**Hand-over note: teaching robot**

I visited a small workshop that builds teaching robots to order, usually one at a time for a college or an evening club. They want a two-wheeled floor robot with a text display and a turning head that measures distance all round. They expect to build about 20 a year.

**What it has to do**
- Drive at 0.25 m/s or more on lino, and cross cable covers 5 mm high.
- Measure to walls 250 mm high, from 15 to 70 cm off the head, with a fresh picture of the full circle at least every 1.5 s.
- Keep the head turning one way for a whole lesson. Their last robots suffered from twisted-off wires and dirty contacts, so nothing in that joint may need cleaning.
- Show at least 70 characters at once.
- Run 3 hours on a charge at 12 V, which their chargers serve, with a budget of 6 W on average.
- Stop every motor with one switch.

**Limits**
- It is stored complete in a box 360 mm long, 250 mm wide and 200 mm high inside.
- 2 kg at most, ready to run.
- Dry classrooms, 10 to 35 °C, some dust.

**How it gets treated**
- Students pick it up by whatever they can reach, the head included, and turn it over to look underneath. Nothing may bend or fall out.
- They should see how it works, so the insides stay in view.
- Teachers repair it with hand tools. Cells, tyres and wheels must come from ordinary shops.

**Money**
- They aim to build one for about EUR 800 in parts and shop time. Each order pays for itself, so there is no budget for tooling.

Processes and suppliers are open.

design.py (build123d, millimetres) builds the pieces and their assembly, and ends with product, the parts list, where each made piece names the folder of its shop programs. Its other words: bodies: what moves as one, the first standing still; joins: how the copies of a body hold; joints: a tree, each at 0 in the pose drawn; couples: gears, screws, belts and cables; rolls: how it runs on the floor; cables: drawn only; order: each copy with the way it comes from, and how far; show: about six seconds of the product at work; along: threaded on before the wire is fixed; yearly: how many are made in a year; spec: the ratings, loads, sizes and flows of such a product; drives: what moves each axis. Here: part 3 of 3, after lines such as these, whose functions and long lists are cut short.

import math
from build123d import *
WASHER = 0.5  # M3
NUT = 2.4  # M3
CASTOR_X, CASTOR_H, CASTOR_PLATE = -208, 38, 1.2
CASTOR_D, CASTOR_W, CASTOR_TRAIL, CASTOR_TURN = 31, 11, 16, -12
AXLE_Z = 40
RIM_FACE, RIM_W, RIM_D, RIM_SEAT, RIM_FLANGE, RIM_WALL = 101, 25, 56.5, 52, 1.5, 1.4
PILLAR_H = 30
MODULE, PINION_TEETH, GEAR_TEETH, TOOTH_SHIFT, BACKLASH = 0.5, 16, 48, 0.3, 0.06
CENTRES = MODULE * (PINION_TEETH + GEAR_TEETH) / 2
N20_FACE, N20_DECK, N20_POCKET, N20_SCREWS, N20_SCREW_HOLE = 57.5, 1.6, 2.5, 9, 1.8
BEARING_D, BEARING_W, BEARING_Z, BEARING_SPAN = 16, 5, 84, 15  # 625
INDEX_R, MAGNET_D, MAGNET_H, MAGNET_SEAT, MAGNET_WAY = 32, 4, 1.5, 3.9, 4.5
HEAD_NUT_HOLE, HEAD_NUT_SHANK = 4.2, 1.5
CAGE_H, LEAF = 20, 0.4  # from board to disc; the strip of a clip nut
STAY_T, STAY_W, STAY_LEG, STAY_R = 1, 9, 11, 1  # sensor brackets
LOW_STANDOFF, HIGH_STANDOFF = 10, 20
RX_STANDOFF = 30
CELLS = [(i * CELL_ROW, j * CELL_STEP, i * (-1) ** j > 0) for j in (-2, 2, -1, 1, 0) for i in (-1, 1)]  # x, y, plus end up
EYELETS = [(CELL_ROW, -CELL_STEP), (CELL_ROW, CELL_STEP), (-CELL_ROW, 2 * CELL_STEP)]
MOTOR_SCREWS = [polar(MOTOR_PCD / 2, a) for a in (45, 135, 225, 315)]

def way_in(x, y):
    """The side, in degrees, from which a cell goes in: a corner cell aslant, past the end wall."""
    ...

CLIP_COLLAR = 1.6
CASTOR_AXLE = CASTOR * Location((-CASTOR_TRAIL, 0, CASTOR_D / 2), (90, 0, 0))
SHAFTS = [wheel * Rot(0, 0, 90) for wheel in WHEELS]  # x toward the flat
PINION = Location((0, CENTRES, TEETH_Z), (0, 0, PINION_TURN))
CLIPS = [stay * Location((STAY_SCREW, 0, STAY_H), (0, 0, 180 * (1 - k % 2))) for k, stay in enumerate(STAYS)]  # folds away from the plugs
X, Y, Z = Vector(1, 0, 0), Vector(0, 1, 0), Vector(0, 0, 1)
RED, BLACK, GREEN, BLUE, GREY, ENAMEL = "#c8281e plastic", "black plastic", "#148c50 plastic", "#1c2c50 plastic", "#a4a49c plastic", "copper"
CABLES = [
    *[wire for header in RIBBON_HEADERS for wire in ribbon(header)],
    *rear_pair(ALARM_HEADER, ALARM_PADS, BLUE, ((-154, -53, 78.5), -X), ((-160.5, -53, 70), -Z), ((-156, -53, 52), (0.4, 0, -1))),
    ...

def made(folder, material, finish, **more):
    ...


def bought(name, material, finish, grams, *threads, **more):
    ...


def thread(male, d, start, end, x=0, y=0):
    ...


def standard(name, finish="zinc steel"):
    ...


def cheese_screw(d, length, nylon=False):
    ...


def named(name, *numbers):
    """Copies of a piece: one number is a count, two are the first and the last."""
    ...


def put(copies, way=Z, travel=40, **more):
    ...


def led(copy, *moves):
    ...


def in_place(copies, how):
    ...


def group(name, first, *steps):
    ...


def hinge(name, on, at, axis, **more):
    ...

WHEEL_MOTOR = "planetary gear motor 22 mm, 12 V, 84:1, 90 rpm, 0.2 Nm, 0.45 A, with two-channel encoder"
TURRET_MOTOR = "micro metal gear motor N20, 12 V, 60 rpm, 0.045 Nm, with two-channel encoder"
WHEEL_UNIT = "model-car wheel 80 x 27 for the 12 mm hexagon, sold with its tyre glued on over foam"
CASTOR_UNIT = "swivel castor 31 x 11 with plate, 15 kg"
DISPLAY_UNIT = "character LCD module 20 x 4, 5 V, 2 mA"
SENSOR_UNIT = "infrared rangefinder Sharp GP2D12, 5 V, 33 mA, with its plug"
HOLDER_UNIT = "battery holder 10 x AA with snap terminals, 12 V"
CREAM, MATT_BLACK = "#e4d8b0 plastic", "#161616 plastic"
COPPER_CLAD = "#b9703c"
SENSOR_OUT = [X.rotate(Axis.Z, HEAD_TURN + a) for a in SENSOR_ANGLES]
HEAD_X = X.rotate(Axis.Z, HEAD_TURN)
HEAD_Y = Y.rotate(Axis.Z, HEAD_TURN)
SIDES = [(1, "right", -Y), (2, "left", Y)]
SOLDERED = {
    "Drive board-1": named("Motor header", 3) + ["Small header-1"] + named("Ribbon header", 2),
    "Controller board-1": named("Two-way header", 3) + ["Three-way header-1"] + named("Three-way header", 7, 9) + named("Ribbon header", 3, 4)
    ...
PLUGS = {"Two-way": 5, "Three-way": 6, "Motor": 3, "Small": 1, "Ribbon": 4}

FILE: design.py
def plugs_of(board):
    return [h.replace("header", "plug") for h in SOLDERED[board] if "header" in h and int(h.rsplit("-", 1)[1]) <= PLUGS[h.split(" ")[0]]]


product = {
    "name": "The Bug, a two-wheeled hobby robot with a display and a scanning turret",
    "yearly": 20,
    "pieces": {
        "Chassis": made("chassis", "acrylic", "#c4bcb2 plastic"),
        "Front lip": made("front_lip", "acrylic", "#e6e0d0 plastic"),
        "Outrigger": made("outrigger", "aluminium 5052-H32", "aluminium"),
        "Motor channel": made("motor_channel", "aluminium 5052-H32", "aluminium"),
        "Motor bracket": made("motor_bracket", "aluminium 5052-H32", "black paint"),
        "Wheel hub": made("wheel_hub", "brass C360", "brass"),
        "Turret frame": made("turret_frame", "PA12", "#55584f plastic"),
        "Beam": made("beam", "PA12", MATT_BLACK),
        "Coil former": made("coil_former", "acetal (POM)", "white plastic"),
        "Bearing spacer": made("bearing_spacer", "aluminium 6061-T6", "aluminium"),
        "Turret shaft": made("turret_shaft", "alloy steel 42CrMo4", "steel"),
        "Pinion": made("pinion", "brass C360", "brass"),
        "Turret gear": made("turret_gear", "brass C360", "brass"),
        "Turret hub": made("turret_hub", "aluminium 6061-T6", "aluminium"),
        "Spool": made("spool", "acetal (POM)", "#e6e0d0 plastic"),
        "Sensor bracket": made("sensor_bracket", "steel DC01", "black paint"),
        "Sensor disc": made("sensor_disc", "acrylic", "clear"),
        "Post": made("post", "aluminium 6061-T6", "aluminium"),
        "Post sleeve": made("post_sleeve", "foam", MATT_BLACK),
        "Heat sink": made("heat_sink", "aluminium 5052-H32", "black paint"),
        "Drive board": made("drive_board", "FR4", f"{COPPER_CLAD} plastic"),
        "Controller board": made("controller_board", "FR4", f"{COPPER_CLAD} plastic"),
        "Receiver board": made("receiver_board", "FR4", f"{COPPER_CLAD} plastic"),
        "Turret board": made("turret_board", "FR4", f"{COPPER_CLAD} plastic"),

        "Wheel gearbox": bought(WHEEL_MOTOR, "steel", "steel", 32.5, *[thread(False, 2.5, 0, -4, x, y) for x, y in MOTOR_SCREWS]),
        "Wheel motor": bought(WHEEL_MOTOR, "steel", "zinc steel", 48),
        "Wheel shaft": bought(WHEEL_MOTOR, "steel", "steel", 2),
        "Rim": bought(WHEEL_UNIT, "ABS", "#a06c1c paint", 14, inside="#24201c paint"),
        "Tyre": bought(WHEEL_UNIT, "rubber NR", "black rubber", 28),
        "Tyre insert": bought(WHEEL_UNIT, "foam", "dark grey plastic", 2),
        "Turret motor": bought(TURRET_MOTOR, "steel", "zinc steel", 9, *[thread(False, 1.6, 0, -1.5, i * N20_SCREWS / 2) for i in (-1, 1)]),
        "Turret motor shaft": bought(TURRET_MOTOR, "steel", "steel", 1.5),
        "Castor plate": bought(CASTOR_UNIT, "steel", "zinc steel", 17),
        "Castor fork": bought(CASTOR_UNIT, "steel", "zinc steel", 16),
        "Castor wheel": bought(CASTOR_UNIT, "PP", MATT_BLACK, 8),
        "Bearing outer ring": standard("BEARING 625", "steel"),
        "Bearing inner ring": standard("BEARING 625", "steel"),
        "Circlip": bought("bore circlip DIN 472 16 x 1, groove 16.8 x 1.1", "spring steel", "blackened steel", 0.6, flexible=True),
        "Fixed winding": bought("enamelled copper wire 0.4, 110 turns", "copper", "copper", 17),
        "Spool winding": bought("enamelled copper wire 0.7, 52 turns", "copper", "#b44c10 paint", 31),
        "Coil socket": bought("socket with solder pins, 2 ways, 2 mm, 2 A", "nylon", MATT_BLACK, 0.3),
        "Coil plug": bought("crimp housing, 2 ways, 2 mm, 2 A, black", "nylon", MATT_BLACK, 0.15),
        "Reed switch": bought("reed switch in a 4 x 16 sleeve, 0.5 A", "ABS", MATT_BLACK, 0.5),
        "Index magnet": standard(f"MAGNET {MAGNET_D}x{MAGNET_H}", "nickel"),
        "Aerial": bought("stiff insulated copper wire 1.4 x 54", "copper", MATT_BLACK, 0.4),
        "Display board": bought(DISPLAY_UNIT, "FR4", "#14602c plastic", 18),
        "Display bezel": bought(DISPLAY_UNIT, "steel", "black paint", 15),
        "Display screen": bought(DISPLAY_UNIT, "glass", "#44541c paint", 34),
        "Display pins": bought("long-pin strip 1 x 16, 2.54 mm, mating length 8.1", "brass", "tin", 1.2),
        "Display socket": bought("socket strip 1 x 16, 2.54 mm", "PBT", MATT_BLACK, 1.2),
        "Rangefinder": bought(SENSOR_UNIT, "ABS", MATT_BLACK, 3),
        "Rangefinder board": bought(SENSOR_UNIT, "FR4", "#1c4c24 plastic", 0.3),
        "Rangefinder plug": bought(SENSOR_UNIT, "nylon", "#ece6d4 plastic", 0.4),
        "Turret battery": bought("alkaline block battery, 9 V, 0.55 Ah", "steel case with cells", "#24221e paint", 45),
        "Snap clip": bought("snap clip for 9 V terminals, with leads", "PVC", MATT_BLACK, 2.4),
        "Battery holder": bought(HOLDER_UNIT, "PP", MATT_BLACK, 26),
        "Holder spring": bought(HOLDER_UNIT, "spring steel", "nickel", 0.2, flexible=True),
        "Holder eyelet": bought(HOLDER_UNIT, "steel", "nickel", 0.1),
        "Cell": bought("NiMH cell AA, 1.2 V, 2 Ah", "steel case", "#2c2c28 paint", 27),
        "Cable tie": bought("releasable cable tie 2.5 x 160, nylon, 80 N", "pa66", MATT_BLACK, 0.4, flexible=True),
        "Lead fuse": bought("resettable strap fuse, 15 V, holds 1.5 A, trips at 3 A, in shrink sleeve", "PVC", MATT_BLACK, 0.8),
        "Lip bead": bought("bead of blue epoxy resin", "resin", "#58a0b4 plastic", 0.25),
        "Buzzer": bought("buzzer 5 V, 25 mA, with ears and leads", "ABS", MATT_BLACK, 7),
        "Choke": bought("choke 330 uH, 2 A", "ferrite", "#30302e plastic", 19),
        "Stop switch": bought("miniature toggle switch, one pole, on-off, 6 A, with board pins", "PBT", RED, 5),
        "Step-down regulator": bought("step-down regulator LM2576T-5, TO-220", "copper", "#4c463c paint", 2),
        "Linear regulator": bought("voltage regulator L7809, TO-220", "copper", "#4c463c paint", 2),
        "Two-way header": bought("friction-lock header, 2 ways, 2.54 mm, 3 A", "nylon", CREAM, 0.25),
        "Two-way plug": bought("crimp housing, 2 ways, 2.54 mm, 3 A", "nylon", CREAM, 0.35),
        "Three-way header": bought("friction-lock header, 3 ways, 2.54 mm, 3 A", "nylon", CREAM, 0.35),
        "Three-way plug": bought("crimp housing, 3 ways, 2.54 mm, 3 A", "nylon", CREAM, 0.5),
        "Motor header": bought("shrouded header, 6 ways, 2 mm, 2 A", "nylon", CREAM, 0.35),
        "Motor plug": bought("crimp housing, 6 ways, 2 mm, 2 A", "nylon", CREAM, 0.35),
        "Small header": bought("shrouded header, 2 ways, 2 mm, 2 A", "nylon", CREAM, 0.15),
        "Small plug": bought("crimp housing, 2 ways, 2 mm, 2 A", "nylon", CREAM, 0.15),
        "Ribbon header": bought("box header, 10 ways, 2.54 mm, 1 A", "PBT", MATT_BLACK, 1.4),
        "Ribbon plug": bought("ribbon socket with strain relief, 10 ways, 1 A", "PBT", MATT_BLACK, 1.6),
        "Grommet": bought("oval grommet for a 24 x 16 hole in 2 mm sheet", "rubber EPDM", "black rubber", 0.6),
        "Earth tag": bought("solder tag M3", "brass", "tin", 0.2),

        "Pillar": bought("hexagon standoff M4 x 30, 7 across flats, brass", "brass", "brass", 8, thread(False, 4, 0, PILLAR_H)),
        "Receiver standoff": bought("hexagon standoff M3 x 30, 5.5 across flats, brass", "brass", "brass", 5, thread(False, 3, 0, RX_STANDOFF)),
        "Low standoff": bought("male-female hexagon standoff M3 x 10 + 8, brass", "brass", "brass", 2.3, thread(True, 3, -0.75, -8), thread(False, 3, LOW_STANDOFF, LOW_STANDOFF - 6.5)),
        "High standoff": bought("male-female hexagon standoff M3 x 20 + 6, brass", "brass", "brass", 4.45, thread(True, 3, -0.75, -6), thread(False, 3, HIGH_STANDOFF, HIGH_STANDOFF - 6.5)),
        "Head spacer": bought("spacer sleeve 3.2 x 6 x 4, nylon", "nylon", MATT_BLACK, 0.09),
        "Motor screw": standard("ISO7045 M2.5x5", "blackened steel"),
        "Frame insert": standard("INSERT M3x4", "brass"),
        "Castor screw": bought("slotted countersunk screw DIN 963 M4 x 8", "steel", "zinc steel", 0.9, thread(True, 4, -1.75, -8)),
        "Lip screw": cheese_screw(3, 8, nylon=True), "Sensor screw": cheese_screw(3, 4, nylon=True), "Display screw": cheese_screw(3, 20, nylon=True),
        "Earth screw": cheese_screw(3, 6), "Receiver screw": cheese_screw(3, 6), "Post screw": cheese_screw(3, 35), "Beam screw": cheese_screw(4, 16),
        "Head screw": bought("cheese head screw M3 x 12 with captive washer", "steel", "zinc steel", 0.9, thread(True, 3, 0, WASHER - 12)),
        "Head nut": bought("hexagon press-in nut M3 for plastics, knurled shank 4.2 x 1.5", "steel", "zinc steel", 0.45, thread(False, 3, NUT, -HEAD_NUT_SHANK)),
        "Disc nut": bought("clip nut M3 for 1 mm sheet", "spring steel", "blackened steel", 0.55, thread(False, 3, -STAY_T, -STAY_T - LEAF - CLIP_COLLAR)),
        "Display nut": bought("hexagon nut ISO 4032 M3, nylon", "nylon", "#d8d4c4 plastic", 0.06, thread(False, 3, 0, NUT)),
        **{name: standard(size) for size, names in {
            "ISO7045 M1.6x3": ["Turret motor screw"], "ISO7045 M2x10": ["Buzzer screw"],
            "ISO7045 M3x6": ["Stack screw", "Heat sink screw"], "ISO7045 M3x8": ["Disc screw"], "ISO7045 M3x14": ["Bracket screw"], "ISO7045 M3x16": ["Former screw"],
            "ISO7045 M4x12": ["Outrigger screw", "Pillar screw"], "ISO10642 M3x6": ["Spool screw"],
            "ISO4026 M2x2.5": ["Pinion set screw"], "ISO4026 M3x4": ["Turret set screw", "Hub set screw"], "ISO4026 M3x5": ["Gear set screw"],
            "CLINCH M3": ["Sensor nut"], "ISO4032 M3": ["Earth nut", "Stack nut", "Heat sink nut"],
            "ISO4032 M4": ["Outrigger nut", "Castor nut", "Wheel nut"], "ISO10511 M3": ["Bracket nut"], "ISO10511 M4": ["Wheel locknut"],
            "ISO7089 M3": ["Disc washer", "Post washer", "Stack washer"], "ISO7089 M4": ["Wheel washer", "Beam washer"]}.items() for name in names},
    },
    "bodies": {
        "body": ["Chassis-1"],
        **{f"{side} wheel": [f"{name}-{k}" for name in ("Wheel shaft", "Wheel hub", "Hub set screw", "Rim", "Tyre", "Tyre insert", "Wheel washer", "Wheel nut", "Wheel locknut")]
           for k, side, _ in SIDES},
        "turret": [copy for name, count in {
            "Turret shaft": 1, "Turret gear": 1, "Gear set screw": 1, "Bearing inner ring": 2, "Turret hub": 1, "Turret set screw": 1, "Spool": 1, "Spool winding": 1,
            "Index magnet": 1, "Spool screw": 3, "Head spacer": 4, "Turret board": 1, "Sensor bracket": 4, "Head screw": 4, "Head nut": 4, "Sensor disc": 1, "Disc washer": 4,
            "Disc screw": 4, "Disc nut": 4, "Rangefinder": 4, "Rangefinder board": 4, "Rangefinder plug": 4, "Sensor screw": 4, "Sensor nut": 4, "Post": 8, "Post sleeve": 8,
            "Post washer": 8, "Post screw": 8, "Turret battery": 2, "Snap clip": 2}.items() for copy in named(name, count)] + SOLDERED["Turret board-1"] + plugs_of("Turret board-1"),
        "turret rotor": ["Turret motor shaft-1", "Pinion-1", "Pinion set screw-1"],
        "castor fork": ["Castor fork-1"],
        "castor wheel": ["Castor wheel-1"],
    },

    "joins": [  # Set screws, and steel screws without a locknut, also get a locking lacquer that is safe on plastics
        *[[part, board, "solder"] for board, parts in SOLDERED.items() for part in parts], ["Display pins-1", "Display board-1", "solder"],
        ["Choke-1", "Controller board-1", "glue"],  # a bead under it takes its weight off the leads
        # Plugs, pins and snap clips hold by their spring contacts, and come off by hand
        *[[plug, plug.replace("plug", "header"), "press"] for board in SOLDERED for plug in plugs_of(board)], ["Display pins-1", "Display socket-1", "press"],
        ["Coil plug-1", "Coil socket-1", "press"],
        *[[clip, cells, "press"] for clip, cells in zip(named("Snap clip", 3), named("Turret battery", 2) + ["Battery holder-1"])],
        # The bearings are a light push fit, held along the axis by shoulder, spacer, circlip, collar and hub
        *[[f"Bearing {ring} ring-{k}", seat, "press"] for k in (1, 2) for ring, seat in (("outer", "Coil former-1"), ("inner", "Turret shaft-1"))],
        *[[insert, "Turret frame-1", "press"] for insert in named("Frame insert", 2)],  # knurled, and melted in
        ["Index magnet-1", "Spool-1", "press"], ["Circlip-1", "Coil former-1", "snap"], ["Grommet-1", "Motor channel-1", "snap"],
        ["Reed switch-1", "Turret frame-1", "glue"], ["Coil socket-1", "Turret frame-1", "glue"],
        ["Fixed winding-1", "Coil former-1", "linked"], ["Spool winding-1", "Spool-1", "linked"],
        ["Lip bead-1", "Front lip-1", "glue"],
        *[join for k in range(1, 5) for join in (
            [f"Head nut-{k}", "Spool-1", "press"], [f"Sensor nut-{k}", f"Sensor bracket-{k}", "press"], [f"Disc nut-{k}", f"Sensor bracket-{k}", "clamp"])],
        *[[battery, "Sensor disc-1", "rests"] for battery in named("Turret battery", 2)],  # each is also squeezed by four foam sleeves, which keep it in when upside down
        *[[eyelet, "Battery holder-1", "press"] for eyelet in named("Holder eyelet", len(EYELETS))],  # riveted, as the holder is sold
        *[[cell, "Battery holder-1", "snap"] for cell in named("Cell", len(CELLS))],
        *[[tie, held, "tie"] for tie in named("Cable tie", 2) for held in ("Battery holder-1", "Chassis-1")],
    ],
    "joints": [
        *[hinge(f"{side} wheel", "body", (0, way.Y * (RIM_FACE - RIM_W / 2), AXLE_Z), Y) for _, side, way in SIDES],
        hinge("turret", "body", (0, 0, BEARING_Z), Z),
        hinge("turret rotor", "body", (0, CENTRES, N20_FACE), Z),
        hinge("castor fork", "body", (CASTOR_X, 0, CASTOR_H), Z),
        hinge("castor wheel", "castor fork", CASTOR_AXLE.position, Y.rotate(Axis.Z, CASTOR_TURN)),
    ],
    "couples": [{"follows": "turret rotor", "drive": "turret", "ratio": -GEAR_TEETH / PINION_TEETH, "between": ["Pinion-1", "Turret gear-1"]}],
    "drives": [
        *[{"joint": f"{side} wheel", "by": [f"Wheel gearbox-{k}", f"Wheel shaft-{k}"], "rated": 0.2, "peak": 0.45, "speed": 420} for k, side, _ in SIDES],
        {"joint": "turret", "by": ["Turret motor-1", "Turret motor shaft-1"], "rated": 0.12, "peak": 0.2, "speed": 100},
    ],
    "rolls": {"along": [1, 0, 0], "wheels": [["right wheel", "Tyre-1"], ["left wheel", "Tyre-2"], ["castor wheel", "Castor wheel-1"]]},
    "cables": CABLES,
    "order": [
        {"put": ["Chassis-1"]},
        group("tail", "Outrigger-1", put(["Castor plate-1", "Castor fork-1", "Castor wheel-1"], -Z),
              put(["Castor nut-1", "Castor nut-3"], -Y), put(["Castor nut-2", "Castor nut-4"], Y), put(named("Castor screw", 4))),
        put("@tail"), put(named("Outrigger screw", 2), -Z), put(named("Outrigger nut", 2)),
        put("Motor channel-1"), put("Grommet-1", -X, 15), put("Earth screw-1", X), put("Earth tag-1", -X, 15), put("Earth nut-1", -X, 15),
        *[step for k, side, way in SIDES for step in (
            group(f"{side} drive", f"Motor bracket-{k}", put([f"Wheel gearbox-{k}", f"Wheel motor-{k}", f"Wheel shaft-{k}"], -way), put(named("Motor screw", 4 * k - 3, 4 * k), way),
                  put(f"Wheel hub-{k}", way), put(f"Hub set screw-{k}", SHAFTS[k - 1].x_axis.direction)),
            put(f"@{side} drive", way, 70))],
        put(named("Bracket screw", 8), -Z), put(named("Bracket nut", 6)), put(named("Receiver standoff", 2)),
        put(named("Pillar", 4)), put(named("Pillar screw", 4), -Z),
        group("tower", "Turret frame-1", put(named("Frame insert", 2)), put("Reed switch-1"), put("Coil socket-1", -Y), put("Coil plug-1", -X, 15),
              put(["Turret motor-1", "Turret motor shaft-1"]), put(named("Turret motor screw", 2), -Z), put("Pinion-1", -Z), put("Pinion set screw-1", PINION.x_axis.direction),
              # The lower bearing is pressed onto the shaft by its inner ring, then into the former by its outer ring. The upper one
              # is pressed by both rings at once, with the shaft's end and the former's spigot on one stepped anvil
              group("spindle", "Turret shaft-1", put(["Bearing outer ring-1", "Bearing inner ring-1"], Z, 50)),
              group("bearings", "Coil former-1", in_place(["Fixed winding-1"], "wound"), put("@spindle", Z, 70), put("Bearing spacer-1", Z, 50),
                    put(["Bearing outer ring-2", "Bearing inner ring-2"]), put("Circlip-1")),
              put("@bearings", Z, 60), put(named("Former screw", 2)), put("Turret gear-1", -Z), put("Gear set screw-1", HEAD_X)),
        put("@tower"), put("Beam-1", -X), put("Beam-2", X), put(named("Beam washer", 4)), put(named("Beam screw", 4)),
        group("spool", "Spool-1", *[led(f"Head nut-{k}", Z * -2, out * 15) for k, out in enumerate(SENSOR_OUT, 1)], put("Index magnet-1"),
              in_place(["Spool winding-1"], "wound"), put("Turret hub-1", -Z), put(named("Spool screw", 3))),
        put("@spool"), put("Turret set screw-1", HEAD_X, 50), put(named("Head spacer", 4)),
        group("turret electronics", "Turret board-1", put(SOLDERED["Turret board-1"]), put(plugs_of("Turret board-1"))),
        put("@turret electronics"),
        *[step for k, out in enumerate(SENSOR_OUT, 1) for step in (
            group(f"sensor {k}", f"Sensor bracket-{k}", put(f"Sensor nut-{k}", -out),
                  put([f"Rangefinder-{k}", f"Rangefinder board-{k}", f"Rangefinder plug-{k}"], out), put(f"Sensor screw-{k}", out)),
            put(f"@sensor {k}"), put(f"Head screw-{k}"), put(f"Disc nut-{k}", CLIPS[k - 1].y_axis.direction, 15))],
        group("cage", "Sensor disc-1", put(named("Post", 8)), put(named("Post sleeve", 8)), put(named("Post washer", 8)), put(named("Post screw", 8))),
        put("@cage"), put(named("Disc washer", 4)), put(named("Disc screw", 4)),
        *[step for k in (1, 2) for step in (group(f"block {k}", f"Turret battery-{k}", put(f"Snap clip-{k}", -HEAD_Y)), put(f"@block {k}"))],
        group("receiver", "Receiver board-1", put(SOLDERED["Receiver board-1"]), put(plugs_of("Receiver board-1"))),
        led("@receiver", Z * 3, Y * -60), put(named("Receiver screw", 2), Z, 15),
        put(named("Low standoff", 5)), put(named("Stack nut", 5), -Z),
        group("drive electronics", "Drive board-1", put(SOLDERED["Drive board-1"])),
        put("@drive electronics"), put(plugs_of("Drive board-1")), put(named("Stack washer", 5)), put(named("High standoff", 5)),
        group("controller", "Controller board-1", put(SOLDERED["Controller board-1"]),
              put(named("Heat sink", 2), Y), put(named("Heat sink screw", 2), -Y, 8), put(named("Heat sink nut", 2), Y),
              group("display", ["Display board-1", "Display bezel-1", "Display screen-1"], put("Display pins-1", -Z), put(named("Display screw", 4)),
                    put(named("Display nut", 4), -Z), put(named("Display nut", 5, 8), -Z)),
              put("@display"), put(named("Display nut", 9, 12), -Z)),
        put("@controller"), put(named("Stack washer", 6, 10)), put(named("Stack screw", 5)), put(plugs_of("Controller board-1")),
        group("battery", ["Battery holder-1", *named("Holder eyelet", 3), *named("Holder spring", len(CELLS))],
              *[put(f"Cell-{k}", X.rotate(Axis.Z, way_in(x, y))) for k, (x, y, _) in enumerate(CELLS, 1)], put("Snap clip-3")),
        put("@battery", X, 60), put("Lead fuse-1", X), put("Front lip-1", -Z), put(named("Lip screw", 2)), in_place(["Lip bead-1"], "poured"),
        in_place(named("Cable tie", 2), "tied"), put("Buzzer-1"), put("Buzzer screw-1"),
        *[step for k, _, way in SIDES for step in (
            put([f"Rim-{k}", f"Tyre insert-{k}", f"Tyre-{k}"], way), put(f"Wheel washer-{k}", way), put(f"Wheel nut-{k}", way), put(f"Wheel locknut-{k}", way))],
    ],
    "show": [
        {"move": {"turret": 90}, "seconds": 1},
        {"move": {"castor fork": -CASTOR_TURN, "roll": 60}, "seconds": 0.6},
        {"move": {"roll": 400, "turret": 240}, "seconds": 1.8},
        {"move": {"turret": 360}, "seconds": 1.3},
        {"move": {"roll": 0, "castor fork": 180 - CASTOR_TURN}, "seconds": 1.8},
    ],
    "spec": {"size": [324, 218, 174], "grams": 1700, "volts": 12, "watts": 6, "run_hours": 3},
}
